**Background**

We make transport equipment for semiconductor plants and laboratories, sold from a catalogue. Customers with 200 mm wafer lines still carry pods between tools by hand. They want a mobile robot with an arm that drives to a tool, swaps its pod and drives on. We expect to build 150 a year.

**Goals**

- Carry three pods, with a free place for the pod that comes off the tool.
- Handle a full 6.4 kg pod at a port 900 mm above the floor, its centre up to 800 mm out from the vehicle's long side.
- Set the pod down within 3 mm; the port's own guides do the rest.
- Drive at 1 m/s.
- Work eight hours at an average of 450 W from a 51.2 V battery, and recharge unattended without open contacts.
- If power fails, neither drop the pod nor let the arm sink.

**Constraints**

- Aisles are 650 mm wide. Lifts limit the length to 1,150 mm.
- The raised floor has dips of up to 5 mm and allows 350 kg, loaded.
- Pods have a flat base of 283 x 292 mm and measure 332 mm over the handles. The top flange is 122 mm square and 8 mm thick, on an 88 mm neck; its underside is 276 mm above the base.
- Customers fit their own tools to an ISO 9409-1-50-4-M6 flange.
- ISO class 5 cleanroom. Pods must be earthed while carried.
- People share the aisles: ISO 3691-4 applies.
- Works cost up to €50,000 each, and up to €60,000 for all tooling.
- We have a general machine, sheet metal and assembly shop. Regular suppliers cover castings, forgings, mouldings, extrusions, printed parts, springs, gears, rubber, electronics, heat treatment and coatings.

# The design

**What the pod and the aisle ask**

The vehicle's side is 280 mm from its middle, so the farthest pod hangs 1,080 mm from the arm's axis. It loads the shoulder with 6.4 × 9.81 × 1.08 = 68 N m. I estimate about 80 more for the arm itself, so 150 N m in all. That moment also tries to tip a narrow vehicle.

**1. Four nests on two levels, the arm between them**

Four pods in a row beside a 240 mm column need 4 × 283 + 240 = 1,372 mm, which is too long. I stack them: two nests at 800 mm and two at 392 mm. A low pod keeps 64 mm between its flange and the upper shelf's rim, and the fork enters there from outside.

An arm at one end would need different pieces at each end. With the arm in the middle the body is the same after half a turn, so one cabinet, cover or shelf design serves twice.

**2. A body that stays still under the arm**

Two driven wheels and four swivel castors need only two servos. Either the wheels or the castors must be sprung to follow the floor. Castors on springs of 10 N/mm, 190 mm off the centreline, would give 4 × 10,000 × 0.19² = 1,440 N m/rad; 150 N m would lean the body by 6°. So the castors are rigid and the drive wheels ride on sprung arms.

- Each spring, 30 mm under its free length at 10.1 N/mm, gives about 304 N. The lever of 368 to 240 mm makes that 466 N at the wheel, and the drive's own weight brings it to about 540 N.
- The wheel can drop 8.6 mm, until the arm's heel meets the floor plate, and rise 10 mm.
- Both arms pivot towards the same end, so braking changes both wheels' loads alike.
- Each servo gives 24 N m, or 320 N at the 75 mm radius. Grip of about 0.5 × 540 N sets the limit, not the motor.

The castors stand as far out as the skirts allow. Turned inward, they lift at (268 × 9.81 − 2 × 540) × 0.19 = 294 N m with empty nests.

**3. Weight low, stiffness up to the arm**

The chassis is welded steel on an 8 mm floor plate, with the 44 kg battery between its walls. At 624 mm the battery is longer than its 568 mm bay, so it reaches through the right bulkhead's opening and rests on the runners there. Above it the deck, shelves and covers are aluminium or plastic; the column frame is steel. Four 40 × 40 × 3 steel tubes carry the arm. At 422 N m, where the shoulder's brake slips, a post takes 422 / (2 × 0.183) = 1,150 N on 421 mm², about 3 MPa. Slipping in the base axis, it pushes each post sideways with 422 / (4 × 0.151) = 700 N and bends it at about 70 MPa, still far under 235, so stiffness decides and not strength.

**4. One joint in three sizes**

Planetary gears with 3 arcminutes of play would lose 0.9 mm at 1,080 mm in the base axis alone. The fork's pocket already takes 1.5 of the 3 mm, so I use strain wave gears. Each joint has a frameless motor, one crossed roller bearing, a brake and two encoders round a hollow shaft.

| Joints | Load with pod, N m | Gear rating | Motor, continuous |
|---|---|---|---|
| Base, shoulder | 150 at the shoulder | 178 | 1.6 × 160 × 0.78 = 200 |
| Elbow | up to 85, estimated | 87 | 0.75 × 160 × 0.78 = 94 |
| Three wrists | 27 at wrist 1 | 31 | 0.34 × 120 × 0.78 = 32 |

The pod makes 6.4 × 9.81 × 0.343 = 21.5 N m of the wrist's 27. The base axis is upright and holds no weight.

The forearm is a 68 × 3 mm tube. At 85 N m it sees 85,000 / 9,540 = 9 MPa.

Without power, a spring pushes a pin between the teeth of a star that is clamped between friction washers. The joint slips to a stand without a shock. The shoulder's brake slips at 2 × 0.3 × 270 N × 0.0163 m × 160 = 422 N m, and half that friction still holds the arm.

**5. Holding the pod by its flange**

Fingers on the side handles would need room beside each pod. A fork uses the gap under the top flange. The flange slides down a 3 mm slope into a 125 mm pocket behind 6.5 mm lips. A tongue then slides 30 mm and reaches 25 mm over it, driven by a self-locking screw that holds without power. A camera at the wrist measures the port, because the vehicle never stops in quite the same place.

In the nests the base rests on the shoulders of four steel pins, with 0.5 mm of play all round. The pins are pressed into bare holes in an earthed tray.

**6. People and particles**

Two 270° floor scanners look out through a gap round the body, and one upright scanner guards each side. Four stop buttons and the scanners feed safety controllers, which let the motors brake and then open two contactors. The thin rubber edges only report a touch at docking speed.

Each joint has an output seal, and the arm's cables run inside it, except the gripper's two short leads. Cabinet fans have filters.

**7. Power and cables**

The battery feeds an isolator, an 80 A fuse, the two contactors and the fused branches. An inductive receiver on each side charges it.

In the arm, 4 mm² cores run from board to board as far as the elbow, then 1 mm² cores behind a 12 A fuse. Fieldbus and camera video run beside them. Each tray has its own earth lead past its rubber mounts.

**Making 150 a year**

- Chassis, walls, shelves and trays: laser-cut plate and sheet, bent where needed. Changes cost no tool.
- End skirts, column covers and cabinet shells: vacuum-formed ABS, 300 of each a year. Injection moulds this large would exceed the tooling budget. The formed pieces need draft, and their openings are routed.
- Joint housings, upper arm and forearm root: sand-cast A356, machined at the seats. Five patterns cover the arm.
- Shafts, flanges, carriers and tubes: turned.
- Swing arms, fork, bracket and tongue: milled aluminium, the fork then nickel-plated.
- Scoops, caps and camera housing: laser-sintered nylon.
- Bought: gears, motors, bearings, servos, castors, battery, scanners, cameras, controllers and switchgear.

**Assembly and service**

1. Weld and coat the chassis and the column frame.
2. Fit castors, drives, battery, power units, side skirts and safety edges.
3. Add the deck with its scanners, then the column.
4. Fit cabinets, shelves, trays and column covers.
5. Build each joint on the bench, then join the arm from the foot outward.
6. Thread the leads, fit and plug in each drive board, and close the caps.
7. Fit gripper and camera, and last the end skirts.

The end skirts come off first for service. The battery slides out at one end over two plastic runners. A drive board lifts out once it is unplugged and unscrewed.

**Check against the brief**

- Three pods and a free place: met, four nests. The arm's path into the low ones is to be tested.
- 6.4 kg at 800 mm from the side: met at the shoulder by calculation, 150 of 178 N m. The elbow has only 2 N m in hand on an estimate, so it isn't shown: its load must be summed from the pieces' weights. At a 900 mm port the wrist is 723 mm from the shoulder, within the arm's 536 + 458.
- Set down within 3 mm: missed by the fork's pocket, the rest to be tested. Its play leaves 1.5 mm for arm and camera, but also lets the pod turn by 1.7°, which moves the ends of its base 4 mm. The pocket must fit closer.
- 1 m/s: met, 900°/s × 75 mm = 1.18 m/s.
- Eight hours: met, 51.2 × 88 / 450 = 10 h when new. With a fifth of its capacity gone the battery still gives 8 h, which runs it flat. One of 72 Ah would give 8.2 h when new, and need top-ups during the shift once aged.
- Charging without open contacts: met by the inductive receivers; 4.5 kWh at 1.5 kW takes 3 h. Docking unattended is to be tested.
- Power failure: the pod stays locked, met. The arm can sink until the brake's pin meets a tooth, missed: up to 90° / 160 = 0.56° at the shoulder, or 11 mm at the pod, and the elbow and wrist add to that. Brake friction is to be tested. Disc brakes that springs close at any angle must replace pin and star; their room in the 13 to 16 mm under the drive boards is to be checked, and the drop while they close measured.
- 650 mm aisle: met, 574 mm over the safety edges and 616 mm with keys in the locks. That leaves 17 mm a side, so it must drive straight with the arm folded lengthwise.
- Length: met, about 1,044 mm over the end stop buttons.
- 5 mm dips: met by the drive wheels, which drop 8.6 mm. Missed by the castors: four rigid ones can leave one off the floor, and the pod then rocks by up to 5 × 1,080 / 380 = 14 mm. One pair must sit on a rocking beam, and the tilting limits below be worked out again.
- 350 kg: the budget is 280 kg with three empty pods, or 287 kg with full ones. The pieces add up to nearer 306, or 320 with four full pods during a swap. That is under 350 by less than a tenth, so it is to be weighed.
- Tool flange: met, four M6 on a 50 mm circle round a 31.5 mm pilot, with a 6 mm dowel.
- Earthed pods: met in the nests, missed on the fork. Its faces are nickel-plated, because anodised ones would insulate, but it still needs an earth core through the arm. A 1.2 mm core has room: with its gap it fills 12.4 + 1.5 = 13.9 of 14 mm in the larger joints' cable ways, and even five cores of 1.8 mm take only 2.7 × 1.8 = 4.9 of 7 mm in the wrists' tubes. Its plugs on the drive boards and its end on the fork are to be worked out.
- ISO class 5: to be tested. ISO 3691-4: missed by the floor scanners, the rest to be tested. They look out about 265 mm up, over the 200 mm body that ISO 3691-4 lays on the floor, so they must move down into the base and look out through a gap in its skirts. Their room over the castors and beside the wheel drives is to be checked.
- Cost and tooling: not costed; parts, patterns and forming tools must be priced before release. Repeated body halves, one joint design, formed shells and sand castings serve both.

Two limits depend on the controller. With a pod it may reach 1,250 mm, where the shoulder needs about 180 N m, 1% over its gear's rating; that reach must come in until 178 is enough, and the brief asks for only 1,080 mm. It also caps the tilting moment at 270 N m, which keeps every castor down if the empty robot weighs over 255 kg; its budget is 268 kg. A cap of 300 N m would need 271 kg. Tipping over takes 268 × 9.81 × 0.19 = 500 N m, because the far drive wheel then hangs too. The shoulder's brake must hold 180 N m with half its friction, so with all of it it slips at 360. With the arm level that can lift castors but not tip the robot; a power failure at full speed with the arm raised is to be tested.

The model that follows doesn't have the disc brakes, the lower floor scanners, the fork's earth core, the rocking castors or the closer pocket yet. All five hold up its release.

design.py (build123d, millimetres) builds the pieces and their assembly, and ends with product, the parts list, where each made piece names the folder of its shop programs. Part 1 of 6:

FILE: design.py
"""Cleanroom mobile manipulator: a differential drive base, four pod nests and a six-axis arm with a fork.

Base and body are the same after half a turn, so their pieces are drawn for the near side (-y) and used twice. The two drives are mirror images.
"""

import functools
import itertools
import math
from collections import defaultdict
from dataclasses import dataclass, field, replace

from build123d import *


# ---------------------------------------------------------------- fits and screws
LEAD = 0.5  # lead-in chamfer
SLIP, PILOT_PLAY, PORT_PLAY = 0.04, 0.02, 0.06  # a pilot is so much under its bore (H7/g6); a small one that centres a flexspline or an encoder; a link's spigot
BOND = 0.04  # gap of a bonded seat, on the diameter
TUBE_PLAY, TUBE_BOND = 0.1, 0.2  # a cable tube's journal is so much under its bush; the bonded gap inside a drawn tube
TIGHT, K5 = 0.03, 0.01  # interference of a press fit, and of a ball bearing on its ground journal
NIP = 0.15  # a seat is so much shorter than the bearing ring that is clamped in it, which may come 0.1 under its width
RELIEF = 0.4  # a link's spigot ends so far short of its port's floor, and seats on its shoulder alone
DOWEL_SLOT = 1  # a dowel that only clocks a piece stands in a slot that is so much longer than wide
EDGE_BREAK = 0.3  # on cut metal edges, by tumbler, chamfer mill or, on long blanks, the brush; the pieces are drawn sharp
PITCH = {2: 0.4, 2.5: 0.45, 3: 0.5, 4: 0.7, 5: 0.8, 6: 1, 8: 1.25, 10: 1.5, 12: 1.75}
CLEAR = {2: 2.4, 2.5: 2.9, 3: 3.4, 4: 4.5, 5: 5.5, 6: 6.6, 8: 9, 10: 11}
CAP_HEAD = {2: 3.8, 2.5: 4.5, 3: 5.5, 4: 7, 5: 8.5, 6: 10, 8: 13, 10: 16, 12: 18}
KEY = {2: 1.5, 2.5: 2, 3: 2.5, 4: 3, 5: 4, 6: 5, 8: 6, 10: 8, 12: 10}
SINK = 2.24  # countersunk head, times the thread
CLINCH = {4: (5.4, 7.9, 2), 6: (8.7, 11, 4)}  # self-clinching nuts: hole, body and height
INSERT_D, INSERT_L = {3: 4, 4: 5}, 6  # heat-set inserts
RIVET_NUT_HOLE, RIVET_NUT_HEAD, STUD_M, STUD_L = 9, 1.5, 4, 10  # blind rivet nut M6 and self-clinching stud
GROMMET_WALL, GROMMET_RIM, GROMMET_L = 1.5, 3, 10
LUG_W, LUG_T, LUG_HOLE, LUG_BARREL, LUG_D, LUG_BORE = 8, 1.6, 4.3, (7, 14), 4.2, 2.6  # ring terminal 2.5 mm2 for M4
P_CLIP_D, P_CLIP_W, P_CLIP_T, P_CLIP_HOLE, P_CLIP_REACH = 4, 10, 1.2, 4.4, 10

# ---------------------------------------------------------------- base
LENGTH, CORNER, SKIN = 1020, 60, 3
WIDTH = 560  # passes a 650 aisle
END, SIDE = LENGTH / 2, WIDTH / 2
DRAFT = math.tan(math.radians(1.1))  # on the deep walls of the formed skirts and shells
FLOOR_Z, FLOOR_T = 22, 8
FLOOR_TOP = FLOOR_Z + FLOOR_T
BUMPER_Z, BUMPER_OUT, CLIP_W, CLIP_PITCH, CLIP_T, CLIP_SEAT = FLOOR_Z, 7, 44, 20, 9, 6.5
CARRIER_Z, CARRIER_SCREW_X, CARRIER_SCREW_Y, CARRIER_LEG_X = (18, 37.5), (115, 270), (55, 160), 355  # strips that back the safety edges over their whole height
EDGE_LEAD_X, EDGE_LEAD_Z, EDGE_LEAD_HOLE = 243, 33, 4
SKIRT_Z, SKIRT_TOP, SKIRT_R, SEAM_X, SEAM_GAP = 38, 248, 15, 320, 1
SKIRT_SCREW_X, SKIRT_SCREW_Z, TAB_X = 15, (62, 185), 142
NECK_END, NECK_SIDE, NECK_R, NECK_FOOT, NECK_TOP = 436, 198, 100, 4, 286  # set back from the floor scanners' view
END_NECK_TOP, NECK_CUT_Y, NECK_CUT_Z = 279, -156, 251  # an end skirt slides off under the body and past the floor scanner
NECK_SCREWS = ((345, -178), (372, -170))  # hold the corner of the neck that stays behind the scanner
LAMP_Z, LAMP_H, LAMP_T, LAMP_RUN, LAMP_HOLE = 186, 14, 2, 8, 7
EYE_X, EYE_Z, EYE_D = 258, 220, 9  # ultrasonic sensors
P_CLIP_X, P_CLIP_Z = (435, 335), 226  # two screws under each floor scanner; their clips hold the end camera's lead
END_SENSOR_Z, END_CAMERA_BACK, END_CAMERA_TILT, END_WINDOW = 212, 11, 20, (72, 27, 208.5)  # a depth camera in each end watches the way under the scanners' plane
DROP_Y, DROP_BACK, DROP_TILT, DROP_TOE, DROP_HOLE = 200, 9, 30, 5, 16  # two floor sensors beside it look at the wheels' tracks, 465 ahead of the castors
BAR_Z, BAR_T, BAR_RAIL, BAR_SCREW_Y, BAR_CAMERA_W, BAR_HOLDER = (192, 228), 8, 16, (70, 170), 108, (28, 17)  # the bar that holds all three
SERVICE_X, SERVICE_Z, SERVICE_W, SERVICE_H = 218, 210, 39, 36  # service socket
PLATE_X, PLATE_Z, PLATE_W, PLATE_H, PLATE_T, PLATE_EDGE = -222, 86, 91, 48, 0.8, 4  # type plate

WALL_X, WALL_Y, WALL_T, WALL_LIP = 284, 150, 8, 194  # chassis walls either side of the battery bay
MOTOR_ARCH, WALL_WINDOW = 104, (170, 80)
BULKHEAD_T, BULKHEAD_TOP, BULKHEAD_LIP, BULKHEAD_SILL, LOOM_HOLE = 4, 228, 344, 124, 32  # the battery slides out over the sill
LIP_STEP = (300, 205)  # the bulkheads' lips step down under the clips
CHASSIS_LUG_AT = (315, 160)  # the earth point, on a masked pad of the left bridge
BAY_Z, BAY_T = 123, 5  # floor of the battery bay
RUNNER_W, RUNNER_X, RUNNER_SCREW_X = 30, (290, 450), (310, 430)  # carry the battery level across the bridge at the right end
CASTOR_X, CASTOR_Y, CASTOR_H, CASTOR_WHEEL, CASTOR_TRAIL, CASTOR_WELL = 400, 210, 108, 80, 20, 124  # as far out as the skirts allow
CASTOR_HOLES, CASTOR_TREAD, CASTOR_HUB = (60, 80), 30, 40
BRIDGE_END, BRIDGE_SIDE, BRIDGE_T, LEG_Y, LEG_T = 450, 262, 10, 115, 4  # plate over each pair of castors
TAB_W, TAB_H, TAB_FOOT, TAB_T = 40, 48, 28, 4
BATTERY, BATTERY_BACK = (624, 276, 150), -255  # longer than its bay: it reaches through the right bulkhead onto the runners
BATTERY_EAR_X, BATTERY_EAR_Y, BATTERY_EAR_T, BATTERY_PLUG, BATTERY_HANDLE = (-268, 382), 105, 5, (16, 70, 26), (45, 130, 14)
SWITCH_Z, SWITCH_W, SWITCH_BODY, SWITCH_EAR, SWITCH_KNOB, SWITCH_HOLE, SWITCH_PLATE_T = 158, 72, (50, 42), (28, 31), 46, 50, 4  # the isolator in the left end

WHEEL_D, WHEEL_W, WHEEL_Y, RIM_D, RIM_T, WEB_T, TYRE_TIGHT = 150, 50, 230, 120, 7, 10, 0.2
AXLE_Z = WHEEL_D / 2
WELL_X, WELL_Y = 88, (125, 266)  # opening in the floor under each drive
PIVOT_X, PIVOT_Z, PIVOT_D, PIVOT_FLANGE, PIVOT_FLANGE_T, PIVOT_PCD = -240, 64, 20, 66, 8, 50  # low and far from the wheel, and alike on both sides
BUSH_OD, BUSH_L, BUSH_FLANGE, BUSH_FLANGE_T, END_PLAY = 26, 15, 32, 3, 0.2
SWING_T, SWING_EYE, SWING_BOSS, SWING_TAIL, SWING_PAD, SWING_HEEL = 30, 24, 44, 150, 5, 31
SWING_Y = WALL_Y + PIVOT_FLANGE_T + BUSH_FLANGE_T  # the swing arm's inner face
GEAR_NOSE, GEAR_PCD, GEAR_FLANGE_T, GEAR_FACE, HUB_PCD, HUB_PILOT = 64, 76, 8, 51, 36, 20  # from the swing arm's inner face
SPRING_X, SPRING_OD, SPRING_WIRE, SPRING_COILS, SPRING_FREE, SPRING_FITTED = 128, 40, 4.5, 9, 120, 90  # 540 N on each wheel
SEAT_D, SEAT_T, SEAT_STEM, SEAT_PEG, SPRING_CAP_T, BUMP = 42, 4, 16, 10, 8, 16  # the stems meet after BUMP
PERCH_Z, PERCH_W, PERCH_T = 190, 50, 12  # carries the preload screw

# ---------------------------------------------------------------- body
BODY_Z, DECK_Z, DECK_T, DECK_NOTCH_Y = 280, 287, 10, 256
DECK_TOP, DECK_MID = DECK_Z + DECK_T, DECK_Z + DECK_T / 2
BOLT_Y, DECK_BOLT_X, COLUMN_BOLT_X = 175, 245, (30, 85)
RISER_AT, RISER_D = (-278, -130), 44  # the loom rises here from the base
FAN_AT, FAN_W, FAN_H, FAN_PITCH, FAN_HOLE = (-345, -146), 80, 35, 71.5, 70
SCANNER_AT, SCANNER_W, SCANNER_T, HOOD_D, HOOD_H, SCANNER_PITCH = (444, -208), 104, 50, 96, 44, 84

COLUMN_W, COLUMN_TOP, COLUMN_FACE, COVER_DEPTH, COVER_R, COVER_EDGE = 240, 1080, 285, 28, 16, 9
COLUMN_X, COVER_DRAFT, COVER_FOOT = COLUMN_W / 2, 3, 190  # the cover is formed from this height up, and trimmed at the deck
BODY_X = COLUMN_X + 2  # shelves and cabinets begin here
COVER_SCREW_X, COVER_SCREW_Z = 102, (305, 532, 866, 1058)
PANEL_RECESS_W, PANEL_RECESS_Z, ARCH_W, ARCH_TOP, RECESS, RECESS_SLOPE, RECESS_R = 174, (940, 1050), 144, 856, 8, 30, 5
RIB_W, RIB_Z, RIB_H = 44, (454, 644), 4
THINNING, THICKENING = 0.25, 0.1  # a formed wall comes out thinner in the covers' recesses and thicker at the cabinets' ends
KEY_BOW_Z, KEY_RING, SPARE_KEY_DROP = 22, 12, 38
CONTROL_X, KEY_Z, BUTTON_Z, SPY_Z, SPY_D, STOP_Z, PANEL_HOLE = 33, 1017, 973, 876, 16, 779, 22.5  # IEC 60947-5-1 22 mm holes
SCREEN_Z, SCREEN_W, SCREEN_H = 691, 104, 46
POST, POST_WALL, POST_X, POST_Y, SOLE_Y, SOLE_T = 40, 3, 91.5, 120, 195, 10  # column frame
ARM_PLATE_Y, ARM_PLATE_T, ARM_PLATE_HOLE, ARM_Z = 150, 15, 60, 1071
FRAME_X = POST_X + POST / 2 + RIVET_NUT_HEAD
PANEL_LIP, PANEL_SCREW_Z = 90, (345, 690, 1020)
WIRE_Y, WIRE_Z, CHANNEL_Y, PORT_Z, PORT_D, BAY_PORT = 215, 236, 225, 690, 50, (-236, 328)  # the cables' planes in cabinet and base, and their openings
LID_T, LID_SCREW, AERIAL_Y, AERIAL_D, AERIAL_H = 6, (98, 130), 232, 36, 52
COLLAR_D, COLLAR_BORE, COLLAR_H, COLLAR_PCD, HALO_D, HALO_H = 212, 172, 21, 192, 208, 13
CONTROLLER, CONTROLLER_EAR = (130, 180, 330), (45, 102)

CABINET_BACK, CABINET_WALL_T, CABINET_LIP = 70, 4, 34
CABINET_KNEE, CABINET_TOP, CABINET_LEAN, KNEE_R, SHOULDER_H, SHOULDER_IN = 650, 744, 17, 150, 9, 4
CABINET_FEET_X, CABINET_HEAD_X = (-470, -400, -150), (-440, -290, -150)
DOOR_X, TIE_X, TIE_Z, TIE_D = (-416, -126), (-405, -137), 731, 12
DOOR_SCREWS, SILL_SCREW_X = ((-405, 434), (-134, 529)), -134
WINDOW_X, PAD_Z, PAD_W, PAD_R, BEZEL_W, PAD_EAR = -264, 421, 226, 16, 8, (122, 70)
HATCH_Z, HATCH_W, HATCH_H, HATCH_R, HATCH_GAP = 654, 243, 114, 22, 0.8
DEPTH_Z, DEPTH_W, DEPTH_H, LINK_Z, LINK_W, LINK_H, EAR_OUT, EAR_T = 684, 70, 23, 631, 87, 37, 9, 3
END_STOP_Y, END_STOP_Z = -172, 704
SCOOP_X, SCOOP_Z, SCOOP_W, SCOOP_H, SCOOP_DEPTH = 425, 305, 36, 34, 10  # floor sensors look down and outward through these, where the corners swing when it turns on the spot
SCOOP_SCREWS, SCOOP_SILL = ((23, 37), (14, 31)), 23
SCOOP_PLATE, FLOOR_SENSOR, FLOOR_SENSOR_AT, FLOOR_SENSOR_TILT = (54, 42, 16), (20, 14, 8), (19, -9.5), 20
RAIL_L, BASE_RAIL_L, RAIL_PITCH, RAIL_H, BASE_RAIL_X, CABINET_RAIL_X, CABINET_RAIL_Z = 300, 400, 140, 7.5, 385, -290, (440, 630)  # EN 60715 35 mm rail

PLINTH_TOP, PLINTH_SCREW_X, PLINTH_SCREW_Z, PLINTH_END_Y = 364, (184, 365), 343, -20
PROP_W, PROP_T, PROP_OFFSET = 30, 15, 14  # posts under the low shelf
SHELF_T, LOW_SHELF_Z, SHELF_Z, SHELF_END, SHELF_SIDE, SHELF_R, SHELF_RIM_H = 10, 352, 760, 471, 272, 52, 24
MOUNT_D, MOUNT_H, MOUNT_INSET = 20, 20, 55  # rubber mounts
TRAY_END, TRAY_SIDE, TRAY_R, LOW_TRAY_X, LOW_TRAY_BACK, RIM_H, RIM_SHEET = 478, 277, 55, 149, 64, 26, 2
TRAY_SCREW_X, LOW_TRAY_SCREW_X = (168, 282, 332, 412), (203, 308, 358, 441)
LEDGE, LEDGE_T, LEDGE_L, LEDGE_PITCH = 40, 4, 300, 240
NEST_AT, LOW_NEST_AT = (293, 0), (319, -106)
SHELF_WINDOW, DECK_WINDOW = (300, 170), (150, 170)
CARRIER, NEST_PLAY = (283, 292), 0.5  # each nest takes the flat base of a 200 mm SMIF pod, SEMI E19.4, with so much play all round
PIN_D, PIN_H, PIN_LEAD, PIN_SEAT, PIN_SEAT_H, PIN_PEG, PIN_Y = 12, 16, 3, 24, 6, 8, 92  # the base rests on the shoulders of four pins, between their noses
PIN_AT = [(a * ((CARRIER[0] + PIN_D) / 2 + NEST_PLAY), b * PIN_Y) for a in (-1, 1) for b in (-1, 1)]
GUIDE_L, GUIDE_W, GUIDE_H, GUIDE_SLOPE, GUIDE_LEAD, GUIDE_PITCH = 110, 16, 14, 10, 2.5, 60
GUIDE_SIDE = (CARRIER[1] + GUIDE_W) / 2 + NEST_PLAY
PRESENCE_AT, BEAM_INSET, WIRE_HOLE = (125, -40), (17, 42), 7
TRAY_LUG_AT = (-20, 36)  # the earth point, on a masked pad under each tray

POD_DOOR, POD_BACK, POD_W, POD_Z, POD_WALL, POD_CORNER = -CARRIER[0] / 2, CARRIER[0] / 2, 296, (30, 260), 3, 75
POD_FRAME, POD_FLANGE, POD_FLANGE_T, POD_NECK, POD_H = (28, 326, PIN_SEAT_H, 282), 122, 8, 88, 290


# ---------------------------------------------------------------- arm
@dataclass(frozen=True)
class Port:
    """A socket for a keyed spigot, with radial screws under a rubber band."""
    d: float
    seat: float
    depth: float
    band: float
    screw: float
    screws: int
    screw_l: float
    screw_z: float  # from the face

    spigot_l = property(lambda p: p.depth - RELIEF)


@dataclass(frozen=True)
class Gear:
    """A cup strain wave set of the high-torque series, ordered with a hollow wave generator that has a seal's seat, and eight holes in the boss"""
    size: int
    ratio: int
    od: float
    width: float
    pcd: float
    screw: float
    screw_l: float
    pitch_d: float
    cup: float
    boss_d: float
    boss_t: float
    bore: float
    boss_pcd: float
    boss_screw: float
    boss_screws: int
    boss_screw_l: float
    rated: float
    peak: float
    grams: tuple


@dataclass(frozen=True)
class Motor:
    """A frameless 48 V motor"""
    od: float
    stack: float
    ends: float
    gap_d: float
    bore: float
    rim: float
    torque: float  # continuous, in the shut housing
    peak: float
    rpm: int
    grams: tuple


@dataclass(frozen=True)
class Bearing:
    """A bearing as two rings that meet at pitch_d"""
    name: str
    d: float
    od: float
    width: float
    pitch_d: float
    grams: tuple = ()


@dataclass(frozen=True)
class Clutch:
    """Nested disc springs of the ball bearing series, which press a brake star's friction washers, and the shim and DIN 471 circlip behind them"""
    od: float
    bore: float
    t: float
    cone: float  # a free spring's height, less its thickness
    newtons: float  # of one spring as fitted, where its curve is flat
    count: int
    floor: float  # of the pressure ring
    shim_d: float
    shim_t: float
    clip_t: float
    groove: float
    lug: float
    back: float

    fitted = property(lambda c: c.count * c.t + (1 - DISC_TRAVEL) * c.cone)


@dataclass(frozen=True)
class Joint:
    """One size of joint. z runs from the housing's mouth to its cap, and the side port looks along x."""
    name: str
    port: Port
    gear: Gear
    motor: Motor
    rollers: Bearing
    balls: Bearing
    clutch: Clutch
    peak: float  # the drive's current limit keeps it under the gear's
    barrel: float
    length: float
    port_z: float
    port_x: float
    blend: float
    cap_h: float
    cap_pcd: float
    bay: float
    lip: float  # the bearing carrier's flange
    ring_t: float
    ring_pcd: float
    ring_screws: int
    neck: float
    seal: float
    collar: float  # the output flange stands so far over the roller bearing, threaded for its nut
    nut_pitch: float
    rotor_seal: tuple  # outside and width
    hub: float  # round the front bearing, inside the well that takes the stator's front end windings
    tube: float
    tube_seal: float
    shield_t: float
    shield_pcd: float
    screw: float
    code_d: float  # the motor's encoder ring and the brake star
    shaft_top: float  # above the end shield
    stud: float
    way: float  # width of the cable way
    notch: float  # and its depth in the board's rim
    core_d: float  # of a motor lead

    stand = property(lambda j: j.lip + j.ring_t + JOINT_GAP)  # from the mouth to the next port's face
    nut_z = property(lambda j: j.rollers.width - j.lip)
    nut_t = property(lambda j: j.collar - NUT_DROP)
    boss_z = property(lambda j: j.nut_z + j.collar)
    spline_z = property(lambda j: j.boss_z + j.gear.cup)
    bulkhead_z = property(lambda j: j.spline_z + j.gear.width)
    seal_z = property(lambda j: j.bulkhead_z + SEAL_LIP)
    seal_stop = property(lambda j: j.rotor_seal[0] - 2)  # the bore through the bulkhead
    front_z = property(lambda j: j.seal_z + j.rotor_seal[1] + SEAL_GAP)
    room_z = property(lambda j: j.front_z + j.balls.width)
    ledge = property(lambda j: j.motor.od - 2 * j.motor.rim + 0.6)  # the bore under the stator's shoulder
    stack_z = property(lambda j: j.room_z + MOTOR_GAP + ROTOR_STOP)
    well_z = property(lambda j: j.stack_z - j.motor.ends - MOTOR_GAP)
    shield_z = property(lambda j: j.stack_z + j.motor.stack + j.motor.ends + MOTOR_GAP)
    shield_top = property(lambda j: j.shield_z + j.shield_t)
    rear_z = property(lambda j: j.shield_top - BEARING_LIP - j.balls.width)
    board_z = property(lambda j: j.shield_top + j.stud)
    board_d = property(lambda j: j.bay - 3)
    stud_r = property(lambda j: j.board_d / 2 - 4)
    nose = property(lambda j: j.balls.d - 1)  # both ends of the rotor shaft
    pack_z = property(lambda j: PRESSURE_Z + j.clutch.floor)  # these three above the end shield
    clip_z = property(lambda j: j.pack_z + j.clutch.fitted + j.clutch.shim_t)
    output_code_z = property(lambda j: j.shaft_top + 0.3)
    output_code_d = property(lambda j: j.code_d - 2 * READER_NOSE)
    star_root = property(lambda j: j.code_d - 2 * STAR_DEPTH)
    tube_end = property(lambda j: j.tube - 2 * TUBE_STEP)
    pilot_top = property(lambda j: j.boss_z + j.gear.boss_t - 1)  # of the output flange
    way_x = property(lambda j: j.motor.od / 2 + 2.5)
    rise_x = property(lambda j: (j.board_d / 2 - j.notch + j.bay / 2) / 2)  # the cables pass the board midway between its notch and the wall
    floor_z = property(lambda j: -j.stand - 3)  # of the hollow in the output flange
    lead_r = property(lambda j: (j.motor.od + j.motor.gap_d) / 4 + 1)


JOINT_GAP, BAND_T, BAND_ARC, BEARING_LIP, SPLINE_HOLES = 0.5, 1.5, 359, 1.5, 12
AIR_GAP, TUBE_WALL, TUBE_STEP, BUSH_WALL, SLEEVE_L, JOURNAL_L, SEAL_T, SHIM_T = 0.6, 1.5, 0.5, 1, 15, 17, 3, 0.5
MOTOR_GAP, ROTOR_STOP = 1, 1  # the room beyond the end windings and in front of the rotor; the shaft's collar that the magnets stop on
NUT_DROP, SPANNER_HOLE, SPANNER_HOLES = 0.3, 2.2, 4  # the bearing nut stays under the flexspline's seat
SEAL_LIP, SEAL_GAP, SEAL_HUB = 0.8, 0.2, 3.5  # the rotor seal's stop and its gap to the bearing, and the wave generator's hub for the tube seal
STUD_ANGLE, SHIELD_ANGLE, BRAKE_ANGLE, READER_ANGLES, LEAD_ANGLE = 60, 90, 120, (243, 207), 33
CODE_Z, CODE_T, FRICTION_T = 0.5, 2, 0.8  # above the end shield
DISC_TRAVEL, DISC_PRESS, DISC_PLAY, PRESSURE_WALL = 0.75, 0.15, 0.3, 0.8  # the share of their cone that the disc springs are pressed by, and their room in the pressure ring
STAR_T, STAR_TEETH, STAR_TOOTH, STAR_DEPTH, STAR_KEY, STAR_PLAY, CLIP_PLAY = 2, 4, 4, 4, 3, 0.3, 0.1
STAR_Z = CODE_Z + CODE_T + FRICTION_T
PRESSURE_Z = STAR_Z + STAR_T + FRICTION_T
BRAKE_SIZE, BRAKE_EAR, READER_SIZE, READER_NOSE, READER_PEG, READER_SCREW, FOOT_T, READ_GAP = (14, 10, 9), (5, 8), (11, 8), 6.5, 2.5, 8.5, 2, 0.4
BOARD_T, NOTCH_DEPTH, NOTCH_W, BRAKE_NOTCH, READER_NOTCH = 1.6, 3, 5, 142, 236  # the leads come up through notches in the board's rim
GASKET_T, GASKET_FITTED, CAP_WALL, CAP_SCREWS = 1, 0.8, 2, 4
KEY_PIN, KEY_PIN_L, KEY_PIN_IN, KEYWAY_DEPTH = 4, 8, 2.5, 3.5  # clocks each spigot in its port; it lies so far inside the band's edge

LARGE_PORT = Port(d=120, seat=106, depth=15, band=12, screw=4, screws=16, screw_l=12, screw_z=7)
MIDDLE_PORT = Port(d=98, seat=84, depth=14, band=12, screw=4, screws=12, screw_l=12, screw_z=7)
SMALL_PORT = Port(d=71, seat=58, depth=10, band=9, screw=3, screws=10, screw_l=10, screw_z=5.2)
DEEP_PORT = replace(SMALL_PORT, depth=20)  # bonded as well as screwed: it carries the elbow's whole moment
# Dry, the brakes slip at 423, 203 and 66 N m at the output, under the gears' peaks; with half that friction they still hold the loaded arm
SHOULDER = Joint(
    "Shoulder", LARGE_PORT,
    Gear(32, ratio=160, od=110, width=14, pcd=100, screw=5, screw_l=22, pitch_d=81.3, cup=23.8, boss_d=52, boss_t=7, bore=26,
         boss_pcd=40, boss_screw=8, boss_screws=8, boss_screw_l=20, rated=178, peak=484, grams=(440, 125, 325)),
    Motor(od=94, stack=28, ends=5.5, gap_d=70, bore=58, rim=2.2, torque=1.6, peak=4.8, rpm=3200, grams=(658, 223)),
    Bearing("crossed roller bearing 70 x 100 x 13, split outer ring, 27.7 kN", 70, 100, 13, 84.2, (200, 150)),
    Bearing("BEARING 6805", 25, 37, 7, 29),
    Clutch(od=39.6, bore=25.5, t=0.5, cone=0.7, newtons=90, count=3, floor=1, shim_d=32, shim_t=0.5, clip_t=1.2, groove=22.9, lug=4.4, back=3),
    peak=333, barrel=125, length=138, port_z=64, port_x=86, blend=9, cap_h=11, cap_pcd=117, bay=110, lip=3.5, ring_t=3.5, ring_pcd=117,
    ring_screws=24, neck=80, seal=92, collar=4, nut_pitch=1, rotor_seal=(32, 4), hub=53, tube=18, tube_seal=24, shield_t=5, shield_pcd=101, screw=3,
    code_d=49, shaft_top=13, stud=16, way=14, notch=5, core_d=2.2)
ELBOW = Joint(
    "Elbow", MIDDLE_PORT,
    Gear(25, ratio=160, od=85, width=10, pcd=75, screw=4, screw_l=16, pitch_d=63.5, cup=21.8, boss_d=40, boss_t=6, bore=20,
         boss_pcd=30, boss_screw=6, boss_screws=8, boss_screw_l=16, rated=87, peak=229, grams=(185, 72, 163)),
    Motor(od=70, stack=22.5, ends=5, gap_d=51, bore=40, rim=2, torque=0.75, peak=2.2, rpm=4800, grams=(323, 115)),
    Bearing("crossed roller bearing 50 x 80 x 13, split outer ring, 20.9 kN", 50, 80, 13, 64.3, (157, 113)),
    Bearing("BEARING 6804", 20, 32, 7, 24),
    Clutch(od=31.7, bore=20.4, t=0.4, cone=0.7, newtons=81, count=2, floor=1, shim_d=26, shim_t=0.5, clip_t=1.2, groove=18, lug=3.9, back=2.5),
    peak=157, barrel=102, length=115, port_z=53, port_x=71, blend=7, cap_h=10, cap_pcd=94, bay=86, lip=3, ring_t=3, ring_pcd=93,
    ring_screws=12, neck=60, seal=72, collar=4, nut_pitch=1, rotor_seal=(26, 4), hub=38, tube=14, tube_seal=20, shield_t=5, shield_pcd=78, screw=3,
    code_d=41, shaft_top=12, stud=15, way=14, notch=5, core_d=2)
WRIST = Joint(
    "Wrist", SMALL_PORT,
    Gear(17, ratio=120, od=60, width=6.5, pcd=54, screw=3, screw_l=12, pitch_d=43.2, cup=18.9, boss_d=27.2, boss_t=4, bore=13,
         boss_pcd=20, boss_screw=4, boss_screws=8, boss_screw_l=12, rated=31, peak=70, grams=(67, 30, 51)),
    Motor(od=50, stack=20, ends=4, gap_d=35, bore=26, rim=1.6, torque=0.34, peak=1, rpm=3800, grams=(150, 54)),
    Bearing("crossed roller bearing 30 x 55 x 10, split outer ring, 8.36 kN", 30, 55, 10, 42.1, (71, 49)),
    Bearing("BEARING 6802", 15, 24, 5, 18.1),
    Clutch(od=25.7, bore=14.3, t=0.35, cone=0.55, newtons=52, count=2, floor=0.8, shim_d=20, shim_t=0.3, clip_t=1, groove=13.4, lug=3.5, back=2.1),
    peak=54, barrel=74, length=95.5, port_z=53, port_x=47.5, blend=4, cap_h=7, cap_pcd=68, bay=62, lip=2, ring_t=3, ring_pcd=66,
    ring_screws=8, neck=38, seal=48, collar=3, nut_pitch=0.75, rotor_seal=(21, 3), hub=27, tube=10, tube_seal=14, shield_t=4, shield_pcd=55, screw=2.5,
    code_d=29, shaft_top=10, stud=13, way=12, notch=3, core_d=1.4)
SIZES = (SHOULDER, ELBOW, WRIST)
SOCKETS = {  # all on top of the drive boards: x, y and the way that the mouth looks
    SHOULDER: {"port": (-4, -26, 0), "tube": (24, -10, 180), "motor": (29, 8, 90), "brake": (-38, 24, 180), "motor encoder": (-10, -45, 270), "output encoder": (-35, -27, 180),
               "port bus": (38, -14, 0), "tube bus": (38, -23, 0), "port video": (29, -28, 90), "tube video": (29, -22, 270)},
    ELBOW: {"port": (-7, -21, 0), "tube": (20, -7, 180), "motor": (23, 7, 90), "brake": (-32, 15, 180), "motor encoder": (-7, -35, 270), "output encoder": (-27, -21, 180),
            "port bus": (31.5, -9, 0), "tube bus": (30, -18, 0), "port video": (22, -21.5, 90), "tube video": (22, -15.5, 270)},
    WRIST: {"port": (-7, -15, 0), "tube": (13, -1, 180), "motor": (16, 10.5, 0), "brake": (-22.5, 9, 180), "motor encoder": (0, -25, 270), "output encoder": (-18.5, -14, 180),
            "port bus": (21.5, -2, 0), "tube bus": (21.5, -10, 0), "port video": (15.5, -8, 180), "tube video": (10, -8, 0)}}
BULK_CAPACITORS = {  # under the drive boards, clear of the brake, the read heads and the leads; the wrists have ceramic ones only
    SHOULDER: ((3, 45), (24, 32), (-34, 16), (3, -41), (15.5, -37), (33, -26)), ELBOW: ((22, 22.5), (-28, 14), (3, -32), (26, -18.5)), WRIST: ()}

SHOULDER_RISE, UPPER_ARM, FOREARM, FLANGE_REACH = 165, 536, 458, 113  # between the axes
POSE = (15, 7, 112, 14, -91, 169)  # turn, lean, elbow bend, wrist 1, wrist 2, flange
ARM_FOOT_D, ARM_FOOT_H, ARM_FOOT_PCD, ARM_FOOT_BORE, ARM_FOOT_NOTCH, ARM_DOWEL, ARM_DOWEL_IN, ARM_DOWEL_ROOM = 168, 35, 144, 100, 20, 8, 10, 13
ARM_FOOT_TOP = SHOULDER_RISE - SHOULDER.port_z - SHOULDER.stand
UPPER_L = UPPER_ARM - SHOULDER.port_x - ELBOW.port_x
UPPER_ROWS, UPPER_WALL, SPIGOT_WALL = ((0, 120), (28, 108), (65, 98), (120, 92), (200, 90), (300, 92), (UPPER_L, 98)), 7, 9
ROOT_DROP, ROOT_REACH, ROOT_L, ROOT_DOME, ROOT_WALL, ROOT_BLEND = 48, 62, 90, 40, 9, 3
FOREARM_L, FOREARM_D, FOREARM_WALL = FOREARM - ROOT_REACH - WRIST.port_x, 68, 3
FOREARM_BORE, FOREARM_COLLAR, FOREARM_LAP, FOREARM_PLUG_BORE = 46, 2, 30, 56  # the spigots that are bonded into the tube
END_L = FLANGE_REACH - WRIST.port_z - WRIST.stand
TOOL_D, TOOL_PCD, TOOL_PILOT, TOOL_DOWEL, TOOL_H = 63, 50, 31.5, 6, 10  # ISO 9409-1-50-4-M6
END_ROOM, END_ROOM_L, END_HALO_H, END_KIT_Z, END_BUTTON_D, END_BUTTON_ANGLE, END_PLUG_ANGLE = 52, 38, 4, 21, 9, 135, 105
TOOL_BOARD_T, TOOL_BOARD_PCD, LIGHT_LEAD_AT, LIGHT_LEAD_HOLE = 6, 36, (33, 2.4), 2.2
CAMERA_X, CAMERA_Z, CAMERA_D, CAMERA_NOSE, CAMERA_ROUND, CAMERA_WALL, LENS_D, LENS_L = 65, (2, 104), 52, 45, 20, 2.5, 39, 52
CAMERA_SCREW_Z, CAMERA_BLOCK, CAMERA_SEAT = (14, 28), (12, 30), 20  # the camera's body, and the seats of its screws either side of it
SADDLE_Z, SADDLE_T, SADDLE_ARC, SADDLE_SCREW_ANGLE, SADDLE_SCREW_Z, STALK_W = (10, 43), 3, 72, 58, (17, 36), 30

# The gripper: x runs from the tool flange to the tips, z toward the camera
BRACKET_W, BRACKET_T, BRACKET_L, BRACKET_Z, BRACKET_SHELF, BRACKET_R, BRACKET_SCREWS = 52, 12, 62, (-26, 31), 10, 20, ((42, 18), (55, 18))
TOOL_PILOT_H, TOOL_SEAT, TOOL_GRIP, TOOL_DOWEL_ROOM = 4, 11, 6.5, 7  # the bracket's pilot, its bolts' seats and its dowel's slot
FORK_TOP, FORK_T, FORK_LEDGE, FORK_LIP = -2, 22, 6, 6.5
FORK_EDGE = ((13, 28), (108, 28), (124, 56), (196, 76), (288, 76), (305, 62))
GRIP_X, RAIL_END, THROAT_R, GRIP_PLAY, GRIP_LEAD = 230, 283, 12, 1.5, 3  # the pod's flange slides down a slope all round into a pocket about GRIP_X
LOCK_X, LOCK_W, LOCK_DEPTH, LOCK_STROKE, LOCK_CASE = 22, 22, 17, 30, (32, 98)
TONGUE_X, TONGUE_BLOCK, TONGUE_PLAY, TONGUE_GAP = (102, 164), 32, 0.15, 0.2  # play in its guide, and over a seated flange
LOCK_COVER_W, LOCK_COVER_T, LOCK_COVER_SCREWS = 44, 3, ((72, 17), (128, 17), (156, 17))
FORK_SENSOR_X, FORK_SENSOR_H, FORK_SENSOR_SUNK, TIP_PAD = (112, 152), 6, 3, (289, 70)


# ================================================================ drawing aids
UP = (Align.CENTER, Align.CENTER, Align.MIN)
DOWN = (Align.CENTER, Align.CENTER, Align.MAX)
CUT = Mode.SUBTRACT
X, Y, Z = Vector(1, 0, 0), Vector(0, 1, 0), Vector(0, 0, 1)
HALF_TURN, FLIP = Rot(0, 0, 180), Rot(180, 0, 0)
BOTH = (-1, 1)


def facing(at, way, across=None):
    """A place whose z looks along way."""
    return Location(Plane(at, x_dir=across or (Y if abs(Vector(way).normalized().X) > 0.7 else X), z_dir=way))


def front(x, z, y=SIDE):
    """A place on the near side, looking out."""
    return facing((x, -y, z), -Y)


def bolt_circle(pcd, count, z=0, start=0):
    return [Rot(0, 0, start + k * 360 / count) * Pos(pcd / 2, 0, z) for k in range(count)]


def radial(d, z, angle):
    return Rot(0, 0, angle) * facing((d / 2, 0, z), X)


def four(x, y, z=0):
    return [Pos(a * x, b * y, z) for a in BOTH for b in BOTH]


def twice(places):
    return [*places, *(HALF_TURN * p for p in places)]


def outline(plane, *corners):
    """A closed sketch; a third number rounds that corner, or chamfers it if negative."""
    with BuildSketch(plane) as sketch:
        Polygon(*[c[:2] for c in corners], align=None)
        for u, v, *size in corners:
            if size and size[0]:
                corner = sketch.vertices().sort_by_distance((u, v, 0))[0]
                fillet(corner, size[0]) if size[0] > 0 else chamfer(corner, -size[0])
    return sketch.sketch


def half_section(*corners):
    """The section of a turned piece from (diameter, z, chamfer) corners; a negative chamfer is a radius."""
    return outline(Plane.XZ, *[(d / 2, z, *[-c for c in edge]) for d, z, *edge in corners])


def mirrored(*corners):
    """The corners and their images in the first axis."""
    return [*corners, *((u, -v, *r) for u, v, *r in reversed(corners))]


def block(x, y, z, mode=Mode.ADD):
    """A box between two values on each axis."""
    with Locations(tuple(sum(span) / 2 for span in (x, y, z))):
        Box(*(abs(b - a) for a, b in (x, y, z)), mode=mode)


def rod(d, z0, z1, mode=Mode.ADD):
    with Locations((0, 0, (z0 + z1) / 2)):
        Cylinder(d / 2, abs(z1 - z0), mode=mode)


def holes(places, d, depth):
    with Locations(*places):
        Cylinder(d / 2, depth, align=DOWN, mode=CUT)


def tapped(places, m, grip):
    """Holes for a screw that goes in by grip, with room for the tap."""
    holes(places, m, math.ceil(2 * (grip + 3.2 * PITCH[m])) / 2)


def sunk(places, m, depth, below=0):
    """Clearance holes for countersunk screws whose heads lie so far below the face."""
    with Locations(*places):
        CounterSinkHole(CLEAR[m] / 2, SINK * m / 2 + below, depth, 90)


def dowel_slot(place, d):
    """The mouth of a slot for a dowel, long along the place's x."""
    with BuildSketch(Plane(place)) as slot:
        SlotCenterToCenter(DOWEL_SLOT, d + SLIP)
    return slot.sketch


def span(size, about=0):
    return about - size / 2, about + size / 2


# ================================================================ standard parts
def socket_of(m, top, depth):
    with BuildSketch(Plane.XY.offset(top - depth)) as key:
        RegularPolygon(KEY[m] / 2, 6, major_radius=False)
    return key.sketch


def make_cap_screw(m, length):
    with BuildPart() as screw:
        revolve(half_section((0, -length), (m, -length, 0.12 * m), (m, 0), (CAP_HEAD[m], 0), (CAP_HEAD[m], m, 0.08 * m), (0, m)), Axis.Z)
        extrude(socket_of(m, m, 0.55 * m), 0.55 * m, mode=CUT)
    return screw.part


def make_flat_screw(m, length):
    with BuildPart() as screw:
        revolve(half_section((0, -length), (m, -length, 0.1 * m), (m, (1 - SINK) * m / 2), (SINK * m, 0), (0, 0)), Axis.Z)
        with BuildSketch():
            RegularPolygon(0.4 * KEY[m], 6, major_radius=False)
        extrude(amount=-0.44 * m, mode=CUT)
    return screw.part


def make_button_screw(m, length):
    head, high = 1.9 * m, 0.55 * m
    with BuildPart() as screw:
        with BuildSketch(Plane.XZ):
            with BuildLine():
                Polyline((0.5 * m, high), (0, high), (0, -length), (0.38 * m, -length), (m / 2, 0.12 * m - length), (m / 2, 0), (head / 2, 0), (head / 2, 0.08 * m))
                RadiusArc((head / 2, 0.08 * m), (0.5 * m, high), -m)
            make_face()
        revolve(axis=Axis.Z)
        with BuildSketch(Plane.XY.offset(high)):
            RegularPolygon(0.4 * KEY[m], 6, major_radius=False)
        extrude(amount=-0.35 * m, mode=CUT)
    return screw.part


def make_nut(m, flats, high):
    with BuildPart() as nut:
        with BuildSketch():
            RegularPolygon(flats / 2, 6, major_radius=False)
            Circle(m / 2, mode=CUT)
        extrude(amount=high)
    return nut.part


def make_clinch_nut(m):
    hole, body, high = CLINCH[m]
    with BuildPart() as nut:
        revolve(half_section((m, -0.9), (hole, -0.9), (hole, 0), (body, 0), (body, high), (m, high)), Axis.Z)
    return nut.part


def make_insert(m):
    with BuildPart() as insert:  # without its knurls
        revolve(half_section((m, 0), (INSERT_D[m], 0), (INSERT_D[m], -INSERT_L), (m, -INSERT_L)), Axis.Z)
    return insert.part


def make_clinch_stud():
    with BuildPart() as stud:  # its head is pressed flush into the sheet
        revolve(half_section((0, 0), (STUD_M, 0), (STUD_M, STUD_L, 0.12 * STUD_M), (0, STUD_L)), Axis.Z)
    return stud.part


def make_rivet_nut():
    with BuildPart() as nut:  # at its length as set, without the collar that folds out behind the wall
        revolve(half_section((7.2, RIVET_NUT_HEAD), (13, RIVET_NUT_HEAD), (13, 0), (RIVET_NUT_HOLE, 0), (RIVET_NUT_HOLE, -11.2, 0.4), (6, -11.2), (6, -4.7), (7.2, -4.7)), Axis.Z)
    return nut.part


def make_grommet(hole):
    bore, rim = hole - 2 * GROMMET_WALL, hole + 2 * GROMMET_RIM
    with BuildPart() as grommet:  # its holding ribs are drawn smooth
        revolve(half_section((bore, 2, -1.2), (rim, 2), (rim, 0), (hole, 0), (hole, -GROMMET_L, LEAD), (bore, -GROMMET_L)), Axis.Z)
    return grommet.part


def make_earth_lug():
    """Its wire leaves along x."""
    with BuildPart() as lug:  # the palm's blend into the barrel is left out
        rod(LUG_W, 0, LUG_T)
        block((0, LUG_BARREL[0] + 1), span(LUG_D - 1), (0, LUG_T))
        with Locations(facing((0, 0, LUG_D / 2 + 0.1), X)):
            rod(LUG_D, *LUG_BARREL)
            rod(LUG_BORE, LUG_BARREL[0] + 1.5, LUG_BARREL[1], CUT)
        holes([Pos(0, 0, LUG_T)], LUG_HOLE, LUG_T)
    return lug.part


P_CLIP_EYE = Pos(0, -P_CLIP_REACH, P_CLIP_D / 2 + P_CLIP_T)  # from the screw; the cable runs along x


def make_p_clip():
    with BuildPart() as clip:  # its two legs are drawn as one
        rod(P_CLIP_W, 0, 2 * P_CLIP_T)
        block(span(P_CLIP_W), (-P_CLIP_REACH, 0), (0, 2 * P_CLIP_T))
        with Locations(facing(P_CLIP_EYE.position, X)):
            rod(P_CLIP_D + 2 * P_CLIP_T, *span(P_CLIP_W))
            rod(P_CLIP_D, *span(P_CLIP_W), CUT)
        holes([Pos(0, 0, 2 * P_CLIP_T)], P_CLIP_HOLE, 2 * P_CLIP_T)
    return clip.part


def make_ring(bore, outside, high):
    """Washers, plain bushes, seals, encoder rings and the drawn form of a coil spring."""
    with BuildPart() as ring:
        rod(outside, 0, high)
        rod(bore, 0, high, CUT)
    return ring.part


def make_dowel(d, length):
    with BuildPart() as pin:
        revolve(half_section((0, 0), (d, 0, 0.1 * d), (d, length, 0.1 * d), (0, length)), Axis.Z)
    return pin.part


# ================================================================ arm joints
def port_screws(port, d, below=0):
    """Where a port's radial screws cross the diameter d; the port's face is z = 0 and looks up."""
    return [radial(d - 2 * below, -port.screw_z, (k + 0.5) * 360 / port.screws) for k in range(port.screws)]


def key_pin(port):
    """Where a port's key pin meets the band."""
    return radial(port.d - 2 * BAND_T, KEY_PIN_IN - port.band, 0)


def keyway(port):
    """The floor of the slot that leads a spigot onto its key pin."""
    with BuildSketch(Plane.YZ.offset(port.seat / 2 - KEYWAY_DEPTH)) as slot:
        with Locations((0, (KEY_PIN_IN - port.band - port.depth - KEY_PIN) / 2)):
            SlotCenterToCenter(port.depth + KEY_PIN + KEY_PIN_IN - port.band, KEY_PIN + SLIP, rotation=90)
    return slot.sketch


def cut_port(port, place):
    """The seat, the step for the band, the countersunk holes and the key pin's hole of a port."""
    add(port_tool(port).moved(place), mode=CUT)
    sunk([place * p for p in port_screws(port, port.d)], port.screw, (port.d - port.seat) / 2 + BAND_T, below=BAND_T + 0.2)
    holes([place * key_pin(port)], KEY_PIN, KEY_PIN_L)


@functools.cache
def port_tool(port):
    with BuildPart() as tool:
        revolve(half_section((0, -port.depth), (port.seat, -port.depth), (port.seat, -LEAD), (port.seat + 2 * LEAD, 0), (port.d - 2 * BAND_T, 0),
                             (port.d - 2 * BAND_T, -port.band), (port.d + 24, -port.band), (port.d + 24, 1), (0, 1)), Axis.Z)
    return tool.part


def cut_spigot(port, place, through=0):
    """The keyway and the tapped holes of a spigot."""
    extrude(keyway(port).moved(place), KEYWAY_DEPTH, mode=CUT)
    screws = [place * p for p in port_screws(port, port.seat)]
    if through:
        holes(screws, port.screw, through)
    else:
        tapped(screws, port.screw, port.screw_l - (port.d - port.seat) / 2 + BAND_T + 0.2)


def side_port(j):
    return facing((j.port_x, 0, j.port_z), X, Z)


def tee(barrel, ends, port_d, port_z, port_x, blend):
    """A barrel along z between two ends, blended into a neck along x."""
    with BuildPart() as body:
        with Locations((0, 0, port_z)):
            Cylinder(barrel / 2, 4 * barrel, rotation=(0, 0, 180))
        with Locations(facing((0, 0, port_z), X, Z)):
            Cylinder(port_d / 2, 2 * barrel, align=UP)
        fillet([e for e in body.edges() if e.geom_type not in (GeomType.LINE, GeomType.CIRCLE)], blend)
        block((-barrel, port_x), (-barrel, barrel), ends, Mode.INTERSECT)
    return body.part

def barrel_room(j):
    """The housing's bores: gear, bulkhead with the rotor seal and the front bearing, stator and electronics bay."""
    return [(j.gear.od + 2 * LEAD, 0), (j.gear.od, LEAD), (j.gear.od, j.bulkhead_z), (j.seal_stop, j.bulkhead_z), (j.seal_stop, j.seal_z), (j.rotor_seal[0], j.seal_z),
            (j.rotor_seal[0], j.front_z, 0.3), (j.balls.od, j.front_z), (j.balls.od, j.room_z, LEAD), (j.ledge, j.room_z), (j.ledge, j.stack_z), (j.motor.od + BOND, j.stack_z),
            (j.motor.od + BOND, j.shield_z, LEAD), (j.bay, j.shield_z), (j.bay, j.length - LEAD), (j.bay + 2 * LEAD, j.length)]


def port_hollow(j, out=0):
    """The cored hollow between the port's seat and the barrel."""
    with BuildPart() as hollow:
        with Locations(side_port(j)):
            rod(j.port.seat - 6, -j.port_x, out)
        rod(j.barrel, -j.length, 2 * j.length, CUT)
    return hollow.part


def cable_way(j):
    """Ends of the slot that leads the cables from the port into the bay."""
    return max(j.port_z - 7, j.bulkhead_z + 3), j.shield_z + j.way / 2 - 1


def spline_holes(j, z):
    return [p * FLIP for p in bolt_circle(j.gear.pcd, SPLINE_HOLES, z, 180 / SPLINE_HOLES)]


def spline_screws(j, z):
    """The two holes beside the cable way stay empty."""
    return spline_holes(j, z)[1:-1]


def ring_screws(j, z):
    return [p * FLIP for p in bolt_circle(j.ring_pcd, j.ring_screws, z, 180 / j.ring_screws)]


def cap_screws(j, z):
    return bolt_circle(j.cap_pcd, CAP_SCREWS, z, 180 / CAP_SCREWS)


def make_housing(j):
    low, high = cable_way(j)
    with BuildPart() as housing:
        add(tee(j.barrel, (0, j.length), j.port.d, j.port_z, j.port_x, j.blend))
        revolve(half_section((0, 0), *barrel_room(j), (0, j.length)), Axis.Z, mode=CUT)
        revolve(half_section((j.hub, j.well_z), (j.ledge, j.well_z), (j.ledge, j.room_z), (j.hub, j.room_z)), Axis.Z, mode=CUT)  # the well for the end windings
        add(port_hollow(j), mode=CUT)
        cut_port(j.port, side_port(j))
        with BuildSketch(Plane.YZ.offset(j.way_x)):
            with Locations((0, (low + high) / 2)):
                SlotOverall(high - low, j.way, rotation=90)
        extrude(amount=j.port_x, mode=CUT)
        tapped(spline_screws(j, j.bulkhead_z), j.gear.screw, j.gear.screw_l - j.gear.width)
        tapped(ring_screws(j, 0), 3, 12 - j.lip - j.ring_t)
        tapped(bolt_circle(j.shield_pcd, 3, j.shield_z, SHIELD_ANGLE), j.screw, 10 - j.shield_t)
        tapped(cap_screws(j, j.length), j.screw, 8 - CAP_WALL - GASKET_FITTED)
    return housing.part


def make_carrier(j):
    """Seats the crossed roller bearing's outer ring in the housing's mouth."""
    top, pilot = j.nut_z + 2.5, j.gear.od - SLIP
    with BuildPart() as carrier:
        revolve(half_section((j.rollers.od, NIP - j.lip, LEAD), (j.barrel, NIP - j.lip), (j.barrel, 0), (pilot, 0), (pilot, top, LEAD), (j.rollers.od - 6, top),
                             (j.rollers.od - 6, j.nut_z), (j.rollers.od, j.nut_z)), Axis.Z)
        holes(ring_screws(j, -j.lip), CLEAR[3], j.lip)
    return carrier.part


def make_clamp_ring(j):
    """Clamps the outer ring and holds the output seal."""
    with BuildPart() as ring:
        revolve(half_section((j.seal, 0, 0.3), (j.barrel, 0), (j.barrel, j.ring_t), (j.seal, j.ring_t)), Axis.Z)
        sunk(ring_screws(j, 0), 3, j.ring_t)
    return ring.part


def thread_relief(j):
    """Diameter and flanks of the groove in which the output flange's thread ends, inside the bearing's ring."""
    return j.rollers.d - 1.6 * j.nut_pitch, j.nut_z - NIP - 2 * j.nut_pitch, j.nut_z - NIP


def make_output_flange(j):
    """The flexspline's boss lies on its solid end face, which is turned in one chucking with the bearing's seat."""
    spigot, end, pilot, hollow = j.port.seat - PORT_PLAY, -j.stand - j.port.depth, j.gear.bore - PILOT_PLAY, j.port.seat - 24
    relief, low, high = thread_relief(j)
    with BuildPart() as flange:
        revolve(half_section((hollow, end, LEAD), (spigot, end, LEAD), (spigot, -j.stand), (j.neck, -j.stand), (j.neck, -j.lip), (j.rollers.d, -j.lip),
                             (j.rollers.d, j.boss_z, 0.7 * j.nut_pitch), (pilot, j.boss_z), (pilot, j.pilot_top, 0.3), (j.tube_end, j.pilot_top, 0.2),
                             (j.tube_end, j.floor_z), (hollow, j.floor_z)), Axis.Z)
        revolve(half_section((relief, low), (j.neck, low), (j.neck, high), (relief, high)), Axis.Z, mode=CUT)
        tapped(bolt_circle(j.gear.boss_pcd, j.gear.boss_screws, j.boss_z), j.gear.boss_screw, j.gear.boss_screw_l - j.gear.boss_t)
        cut_spigot(j.port, Pos(0, 0, -j.stand))
    return flange.part


def make_bearing_nut(j):
    """Clamps the roller bearing's inner ring. It goes on with threadlocker and a pin spanner."""
    with BuildPart() as nut:
        revolve(half_section((j.rollers.d, 0), (j.neck, 0), (j.neck, j.nut_t, 0.3), (j.rollers.d, j.nut_t)), Axis.Z)
        holes(bolt_circle((j.rollers.d + j.neck) / 2, SPANNER_HOLES, j.nut_t, 180 / SPANNER_HOLES), SPANNER_HOLE, j.nut_t)
    return nut.part


def make_cable_tube(j):
    """Pressed into the output flange up to its shoulder. It keeps the cables off the rotor, a seal and the rotor's bush run on it, and its upper step seats the output's encoder ring."""
    bore, seat, journal, step = j.tube - 2 * TUBE_WALL, j.tube_end + TIGHT, j.tube - TUBE_PLAY, j.shield_top + j.output_code_z
    with BuildPart() as tube:
        revolve(half_section((bore, j.floor_z, 0.3), (seat, j.floor_z, 0.3), (seat, j.pilot_top), (j.tube, j.pilot_top), (j.tube, step - JOURNAL_L - LEAD),
                             (journal, step - JOURNAL_L), (journal, step, 0.2), (j.tube_end, step), (j.tube_end, step + CODE_T, 0.2), (bore, step + CODE_T, 0.3)), Axis.Z)
    return tube.part


def clip_groove(j):
    """Both flanks of the circlip's groove in the rotor shaft."""
    return j.shield_top + j.clip_z - CLIP_PLAY, j.shield_top + j.clip_z + j.clutch.clip_t


def make_rotor_shaft(j):
    nose, journal, step, seat = j.nose + TIGHT, j.balls.d + K5, j.balls.d + 2.5, j.motor.bore - BOND
    magnets, top = (j.stack_z, j.stack_z + j.motor.stack), j.shield_top + j.shaft_top
    low, high = clip_groove(j)
    with BuildPart() as shaft:
        revolve(half_section(
            (j.tube + 1, j.spline_z), (nose, j.spline_z, LEAD), (nose, j.bulkhead_z), (journal, j.bulkhead_z, 0.2), (journal, j.room_z), (step, j.room_z),
            (step, magnets[0] - ROTOR_STOP), (seat + 3, magnets[0] - ROTOR_STOP), (seat + 3, magnets[0]), (seat, magnets[0]), (seat, magnets[1], LEAD), (step, magnets[1]),
            (step, j.rear_z), (journal, j.rear_z), (journal, j.shield_top + CODE_Z, 0.2), (nose, j.shield_top + CODE_Z), (nose, top, 0.3),
            (j.tube + 2 * BUSH_WALL, top, 0.3), (j.tube + 2 * BUSH_WALL, top - SLEEVE_L), (j.tube + 1, top - SLEEVE_L)), Axis.Z)
        revolve(half_section((j.clutch.groove, low), (journal, low), (journal, high), (j.clutch.groove, high)), Axis.Z, mode=CUT)
        block(span(STAR_KEY), span(journal), (j.shield_top + CODE_Z + CODE_T, top), CUT)  # drives the friction washers
    return shaft.part


def brake_place(j):
    return Rot(0, 0, BRAKE_ANGLE) * Pos(j.code_d / 2 + 0.7, 0, 0)


def reader_places(j):
    return [Rot(0, 0, angle) * Pos(j.code_d / 2 + READ_GAP, 0, 0) for angle in READER_ANGLES]


def brake_screws(j, z=0):
    return [brake_place(j) * Pos(BRAKE_EAR[0], side * BRAKE_EAR[1], z) for side in BOTH]


def shield_notches(j):
    """For the leads from the port and from the motor."""
    notches = []
    for angle, start, width in ((0, j.way_x - 3, j.way), (LEAD_ANGLE, j.lead_r - 4, j.way / 2 + 1)):
        with BuildSketch() as notch:
            with Locations(Rot(0, 0, angle) * Pos(start, 0)):
                RectangleRounded(j.bay / 2 - start + 5, width, 3.2, align=(Align.MIN, Align.CENTER))
        notches.append(notch.sketch)
    return notches


def make_end_shield(j):
    """Carries the rear bearing, the brake, both read heads and the board's studs; its top is z = 0."""
    low, rim = j.rear_z - j.shield_top, j.bay - SLIP
    with BuildPart() as shield:
        revolve(half_section((j.balls.od - 3, 0), (rim, 0), (rim, -j.shield_t, LEAD), (j.balls.od + 5, -j.shield_t), (j.balls.od + 5, low),
                             (j.balls.od, low, LEAD), (j.balls.od, SHIM_T - BEARING_LIP), (j.balls.od - 3, SHIM_T - BEARING_LIP)), Axis.Z)
        for notch in shield_notches(j):
            extrude(notch, -j.shield_t, mode=CUT)
        sunk(bolt_circle(j.shield_pcd, 3, 0, SHIELD_ANGLE), j.screw, j.shield_t)
        holes(bolt_circle(2 * j.stud_r, 3, 0, STUD_ANGLE), 2.5, j.shield_t)
        holes(brake_screws(j) + [p * Pos(READER_SCREW, 0) for p in reader_places(j)], 2, j.shield_t)
        holes([p * Pos(READER_PEG + 1, 0) for p in reader_places(j)], 2.1, j.shield_t)
    return shield.part


def make_brake_star(j):
    """Turns with the rotor by friction alone. Without power the solenoid's pin falls in front of a tooth, and the rotor slips to a stand between the washers."""
    with BuildPart() as star:
        with BuildSketch() as plan:
            Circle(j.star_root / 2)
            with PolarLocations(j.code_d / 4, STAR_TEETH):
                Rectangle(j.code_d / 2 - 1, STAR_TOOTH)
            fillet(plan.vertices(), 0.6)
            Circle((j.nose + STAR_PLAY) / 2, mode=CUT)
        extrude(amount=STAR_T)
    return star.part


def make_friction_washer(j):
    """One lies on each side of the brake star, its two tabs in the rotor shaft's slot."""
    with BuildPart() as washer:
        with BuildSketch():
            Circle(j.star_root / 2)
            Circle((j.nose + STAR_PLAY) / 2, mode=CUT)
            with GridLocations(0, j.tube + 2 * BUSH_WALL + STAR_KEY + 0.2, 1, 2):
                Rectangle(STAR_KEY - 0.2, STAR_KEY)
        extrude(amount=FRICTION_T)
    return washer.part


def make_pressure_ring(j):
    """Centres the disc springs by their rims, and spreads their force over the upper friction washer."""
    c = j.clutch
    room, top = c.od + DISC_PLAY, c.floor + c.count * c.t + 0.3
    with BuildPart() as ring:
        revolve(half_section((j.nose + STAR_PLAY, 0), (room + 2 * PRESSURE_WALL, 0), (room + 2 * PRESSURE_WALL, top), (room, top, 0.3), (room, c.floor), (j.nose + STAR_PLAY, c.floor)), Axis.Z)
    return ring.part


def board_sockets(j):
    """The middle of each socket; its mouth looks along x."""
    return {name: Pos(x, y) * Rot(0, 0, angle) for name, (x, y, angle) in SOCKETS[j].items()}


def make_drive_board(j):
    with BuildPart() as board:
        with BuildSketch():
            Circle(j.board_d / 2)
            Circle(j.tube / 2 + 2, mode=CUT)
            for angle, depth, width in ((0, j.notch, j.way), (LEAD_ANGLE, NOTCH_DEPTH, j.way / 2 + 1), (BRAKE_NOTCH, NOTCH_DEPTH, NOTCH_W), (READER_NOTCH, NOTCH_DEPTH, NOTCH_W)):
                with PolarLocations(j.board_d / 2, 1, angle):
                    RectangleRounded(2 * depth, width, 1, mode=CUT)
        extrude(amount=BOARD_T)
        holes(bolt_circle(2 * j.stud_r, 3, BOARD_T, STUD_ANGLE), 2.7, BOARD_T)
    return board.part


def make_gasket(j):
    with BuildPart() as gasket:
        rod(j.barrel, 0, GASKET_T)
        rod(j.bay, 0, GASKET_T, CUT)
        holes(cap_screws(j, GASKET_T), CLEAR[j.screw], GASKET_T)
    return gasket.part


def make_cap(j):
    inside, pilot = j.cap_pcd - 2.8 * j.screw - 3, j.bay - 0.6
    with BuildPart() as cap:
        revolve(half_section((0, j.cap_h), (j.barrel - j.cap_h, j.cap_h, -j.cap_h / 2), (j.barrel, CAP_WALL), (j.barrel, 0), (pilot, 0), (pilot, -2.5, LEAD),
                             (inside, -2.5), (inside, j.cap_h - CAP_WALL, -1.5), (0, j.cap_h - CAP_WALL)), Axis.Z)
        with BuildSketch(Plane.XY.offset(CAP_WALL)):  # notches for the screws' heads
            with Locations(*[p * Pos(1.4 * j.screw, 0) for p in cap_screws(j, 0)]):
                SlotOverall(5.6 * j.screw, 2.8 * j.screw)
        extrude(amount=j.cap_h, mode=CUT)
        holes(cap_screws(j, CAP_WALL), CLEAR[j.screw], CAP_WALL)
        with PolarLocations(j.bay / 2, CAP_SCREWS):  # the pilot is left open over the cable way, whichever way the cap goes on
            Box(j.way, j.way, j.cap_h, align=DOWN, mode=CUT)
    return cap.part


def make_band(port):
    """A rubber strip wound over a port's screws."""
    with BuildPart() as band:
        with BuildSketch(Plane.XZ):
            with Locations((port.d / 2 - BAND_T / 2, -port.band / 2)):
                Rectangle(BAND_T, port.band)
        revolve(axis=Axis.Z, revolution_arc=BAND_ARC)
    return band.part


# ---------------------------------------------------------------- bought parts of the joints
def make_circular_spline(j):
    g = j.gear
    with BuildPart() as ring:  # the fine teeth are drawn as smooth faces
        revolve(half_section((g.pitch_d + 0.1, 0), (g.od, 0, LEAD), (g.od, g.width, LEAD), (g.pitch_d + 0.1, g.width)), Axis.Z)
        holes(spline_holes(j, 0), CLEAR[g.screw], g.width)
    return ring.part
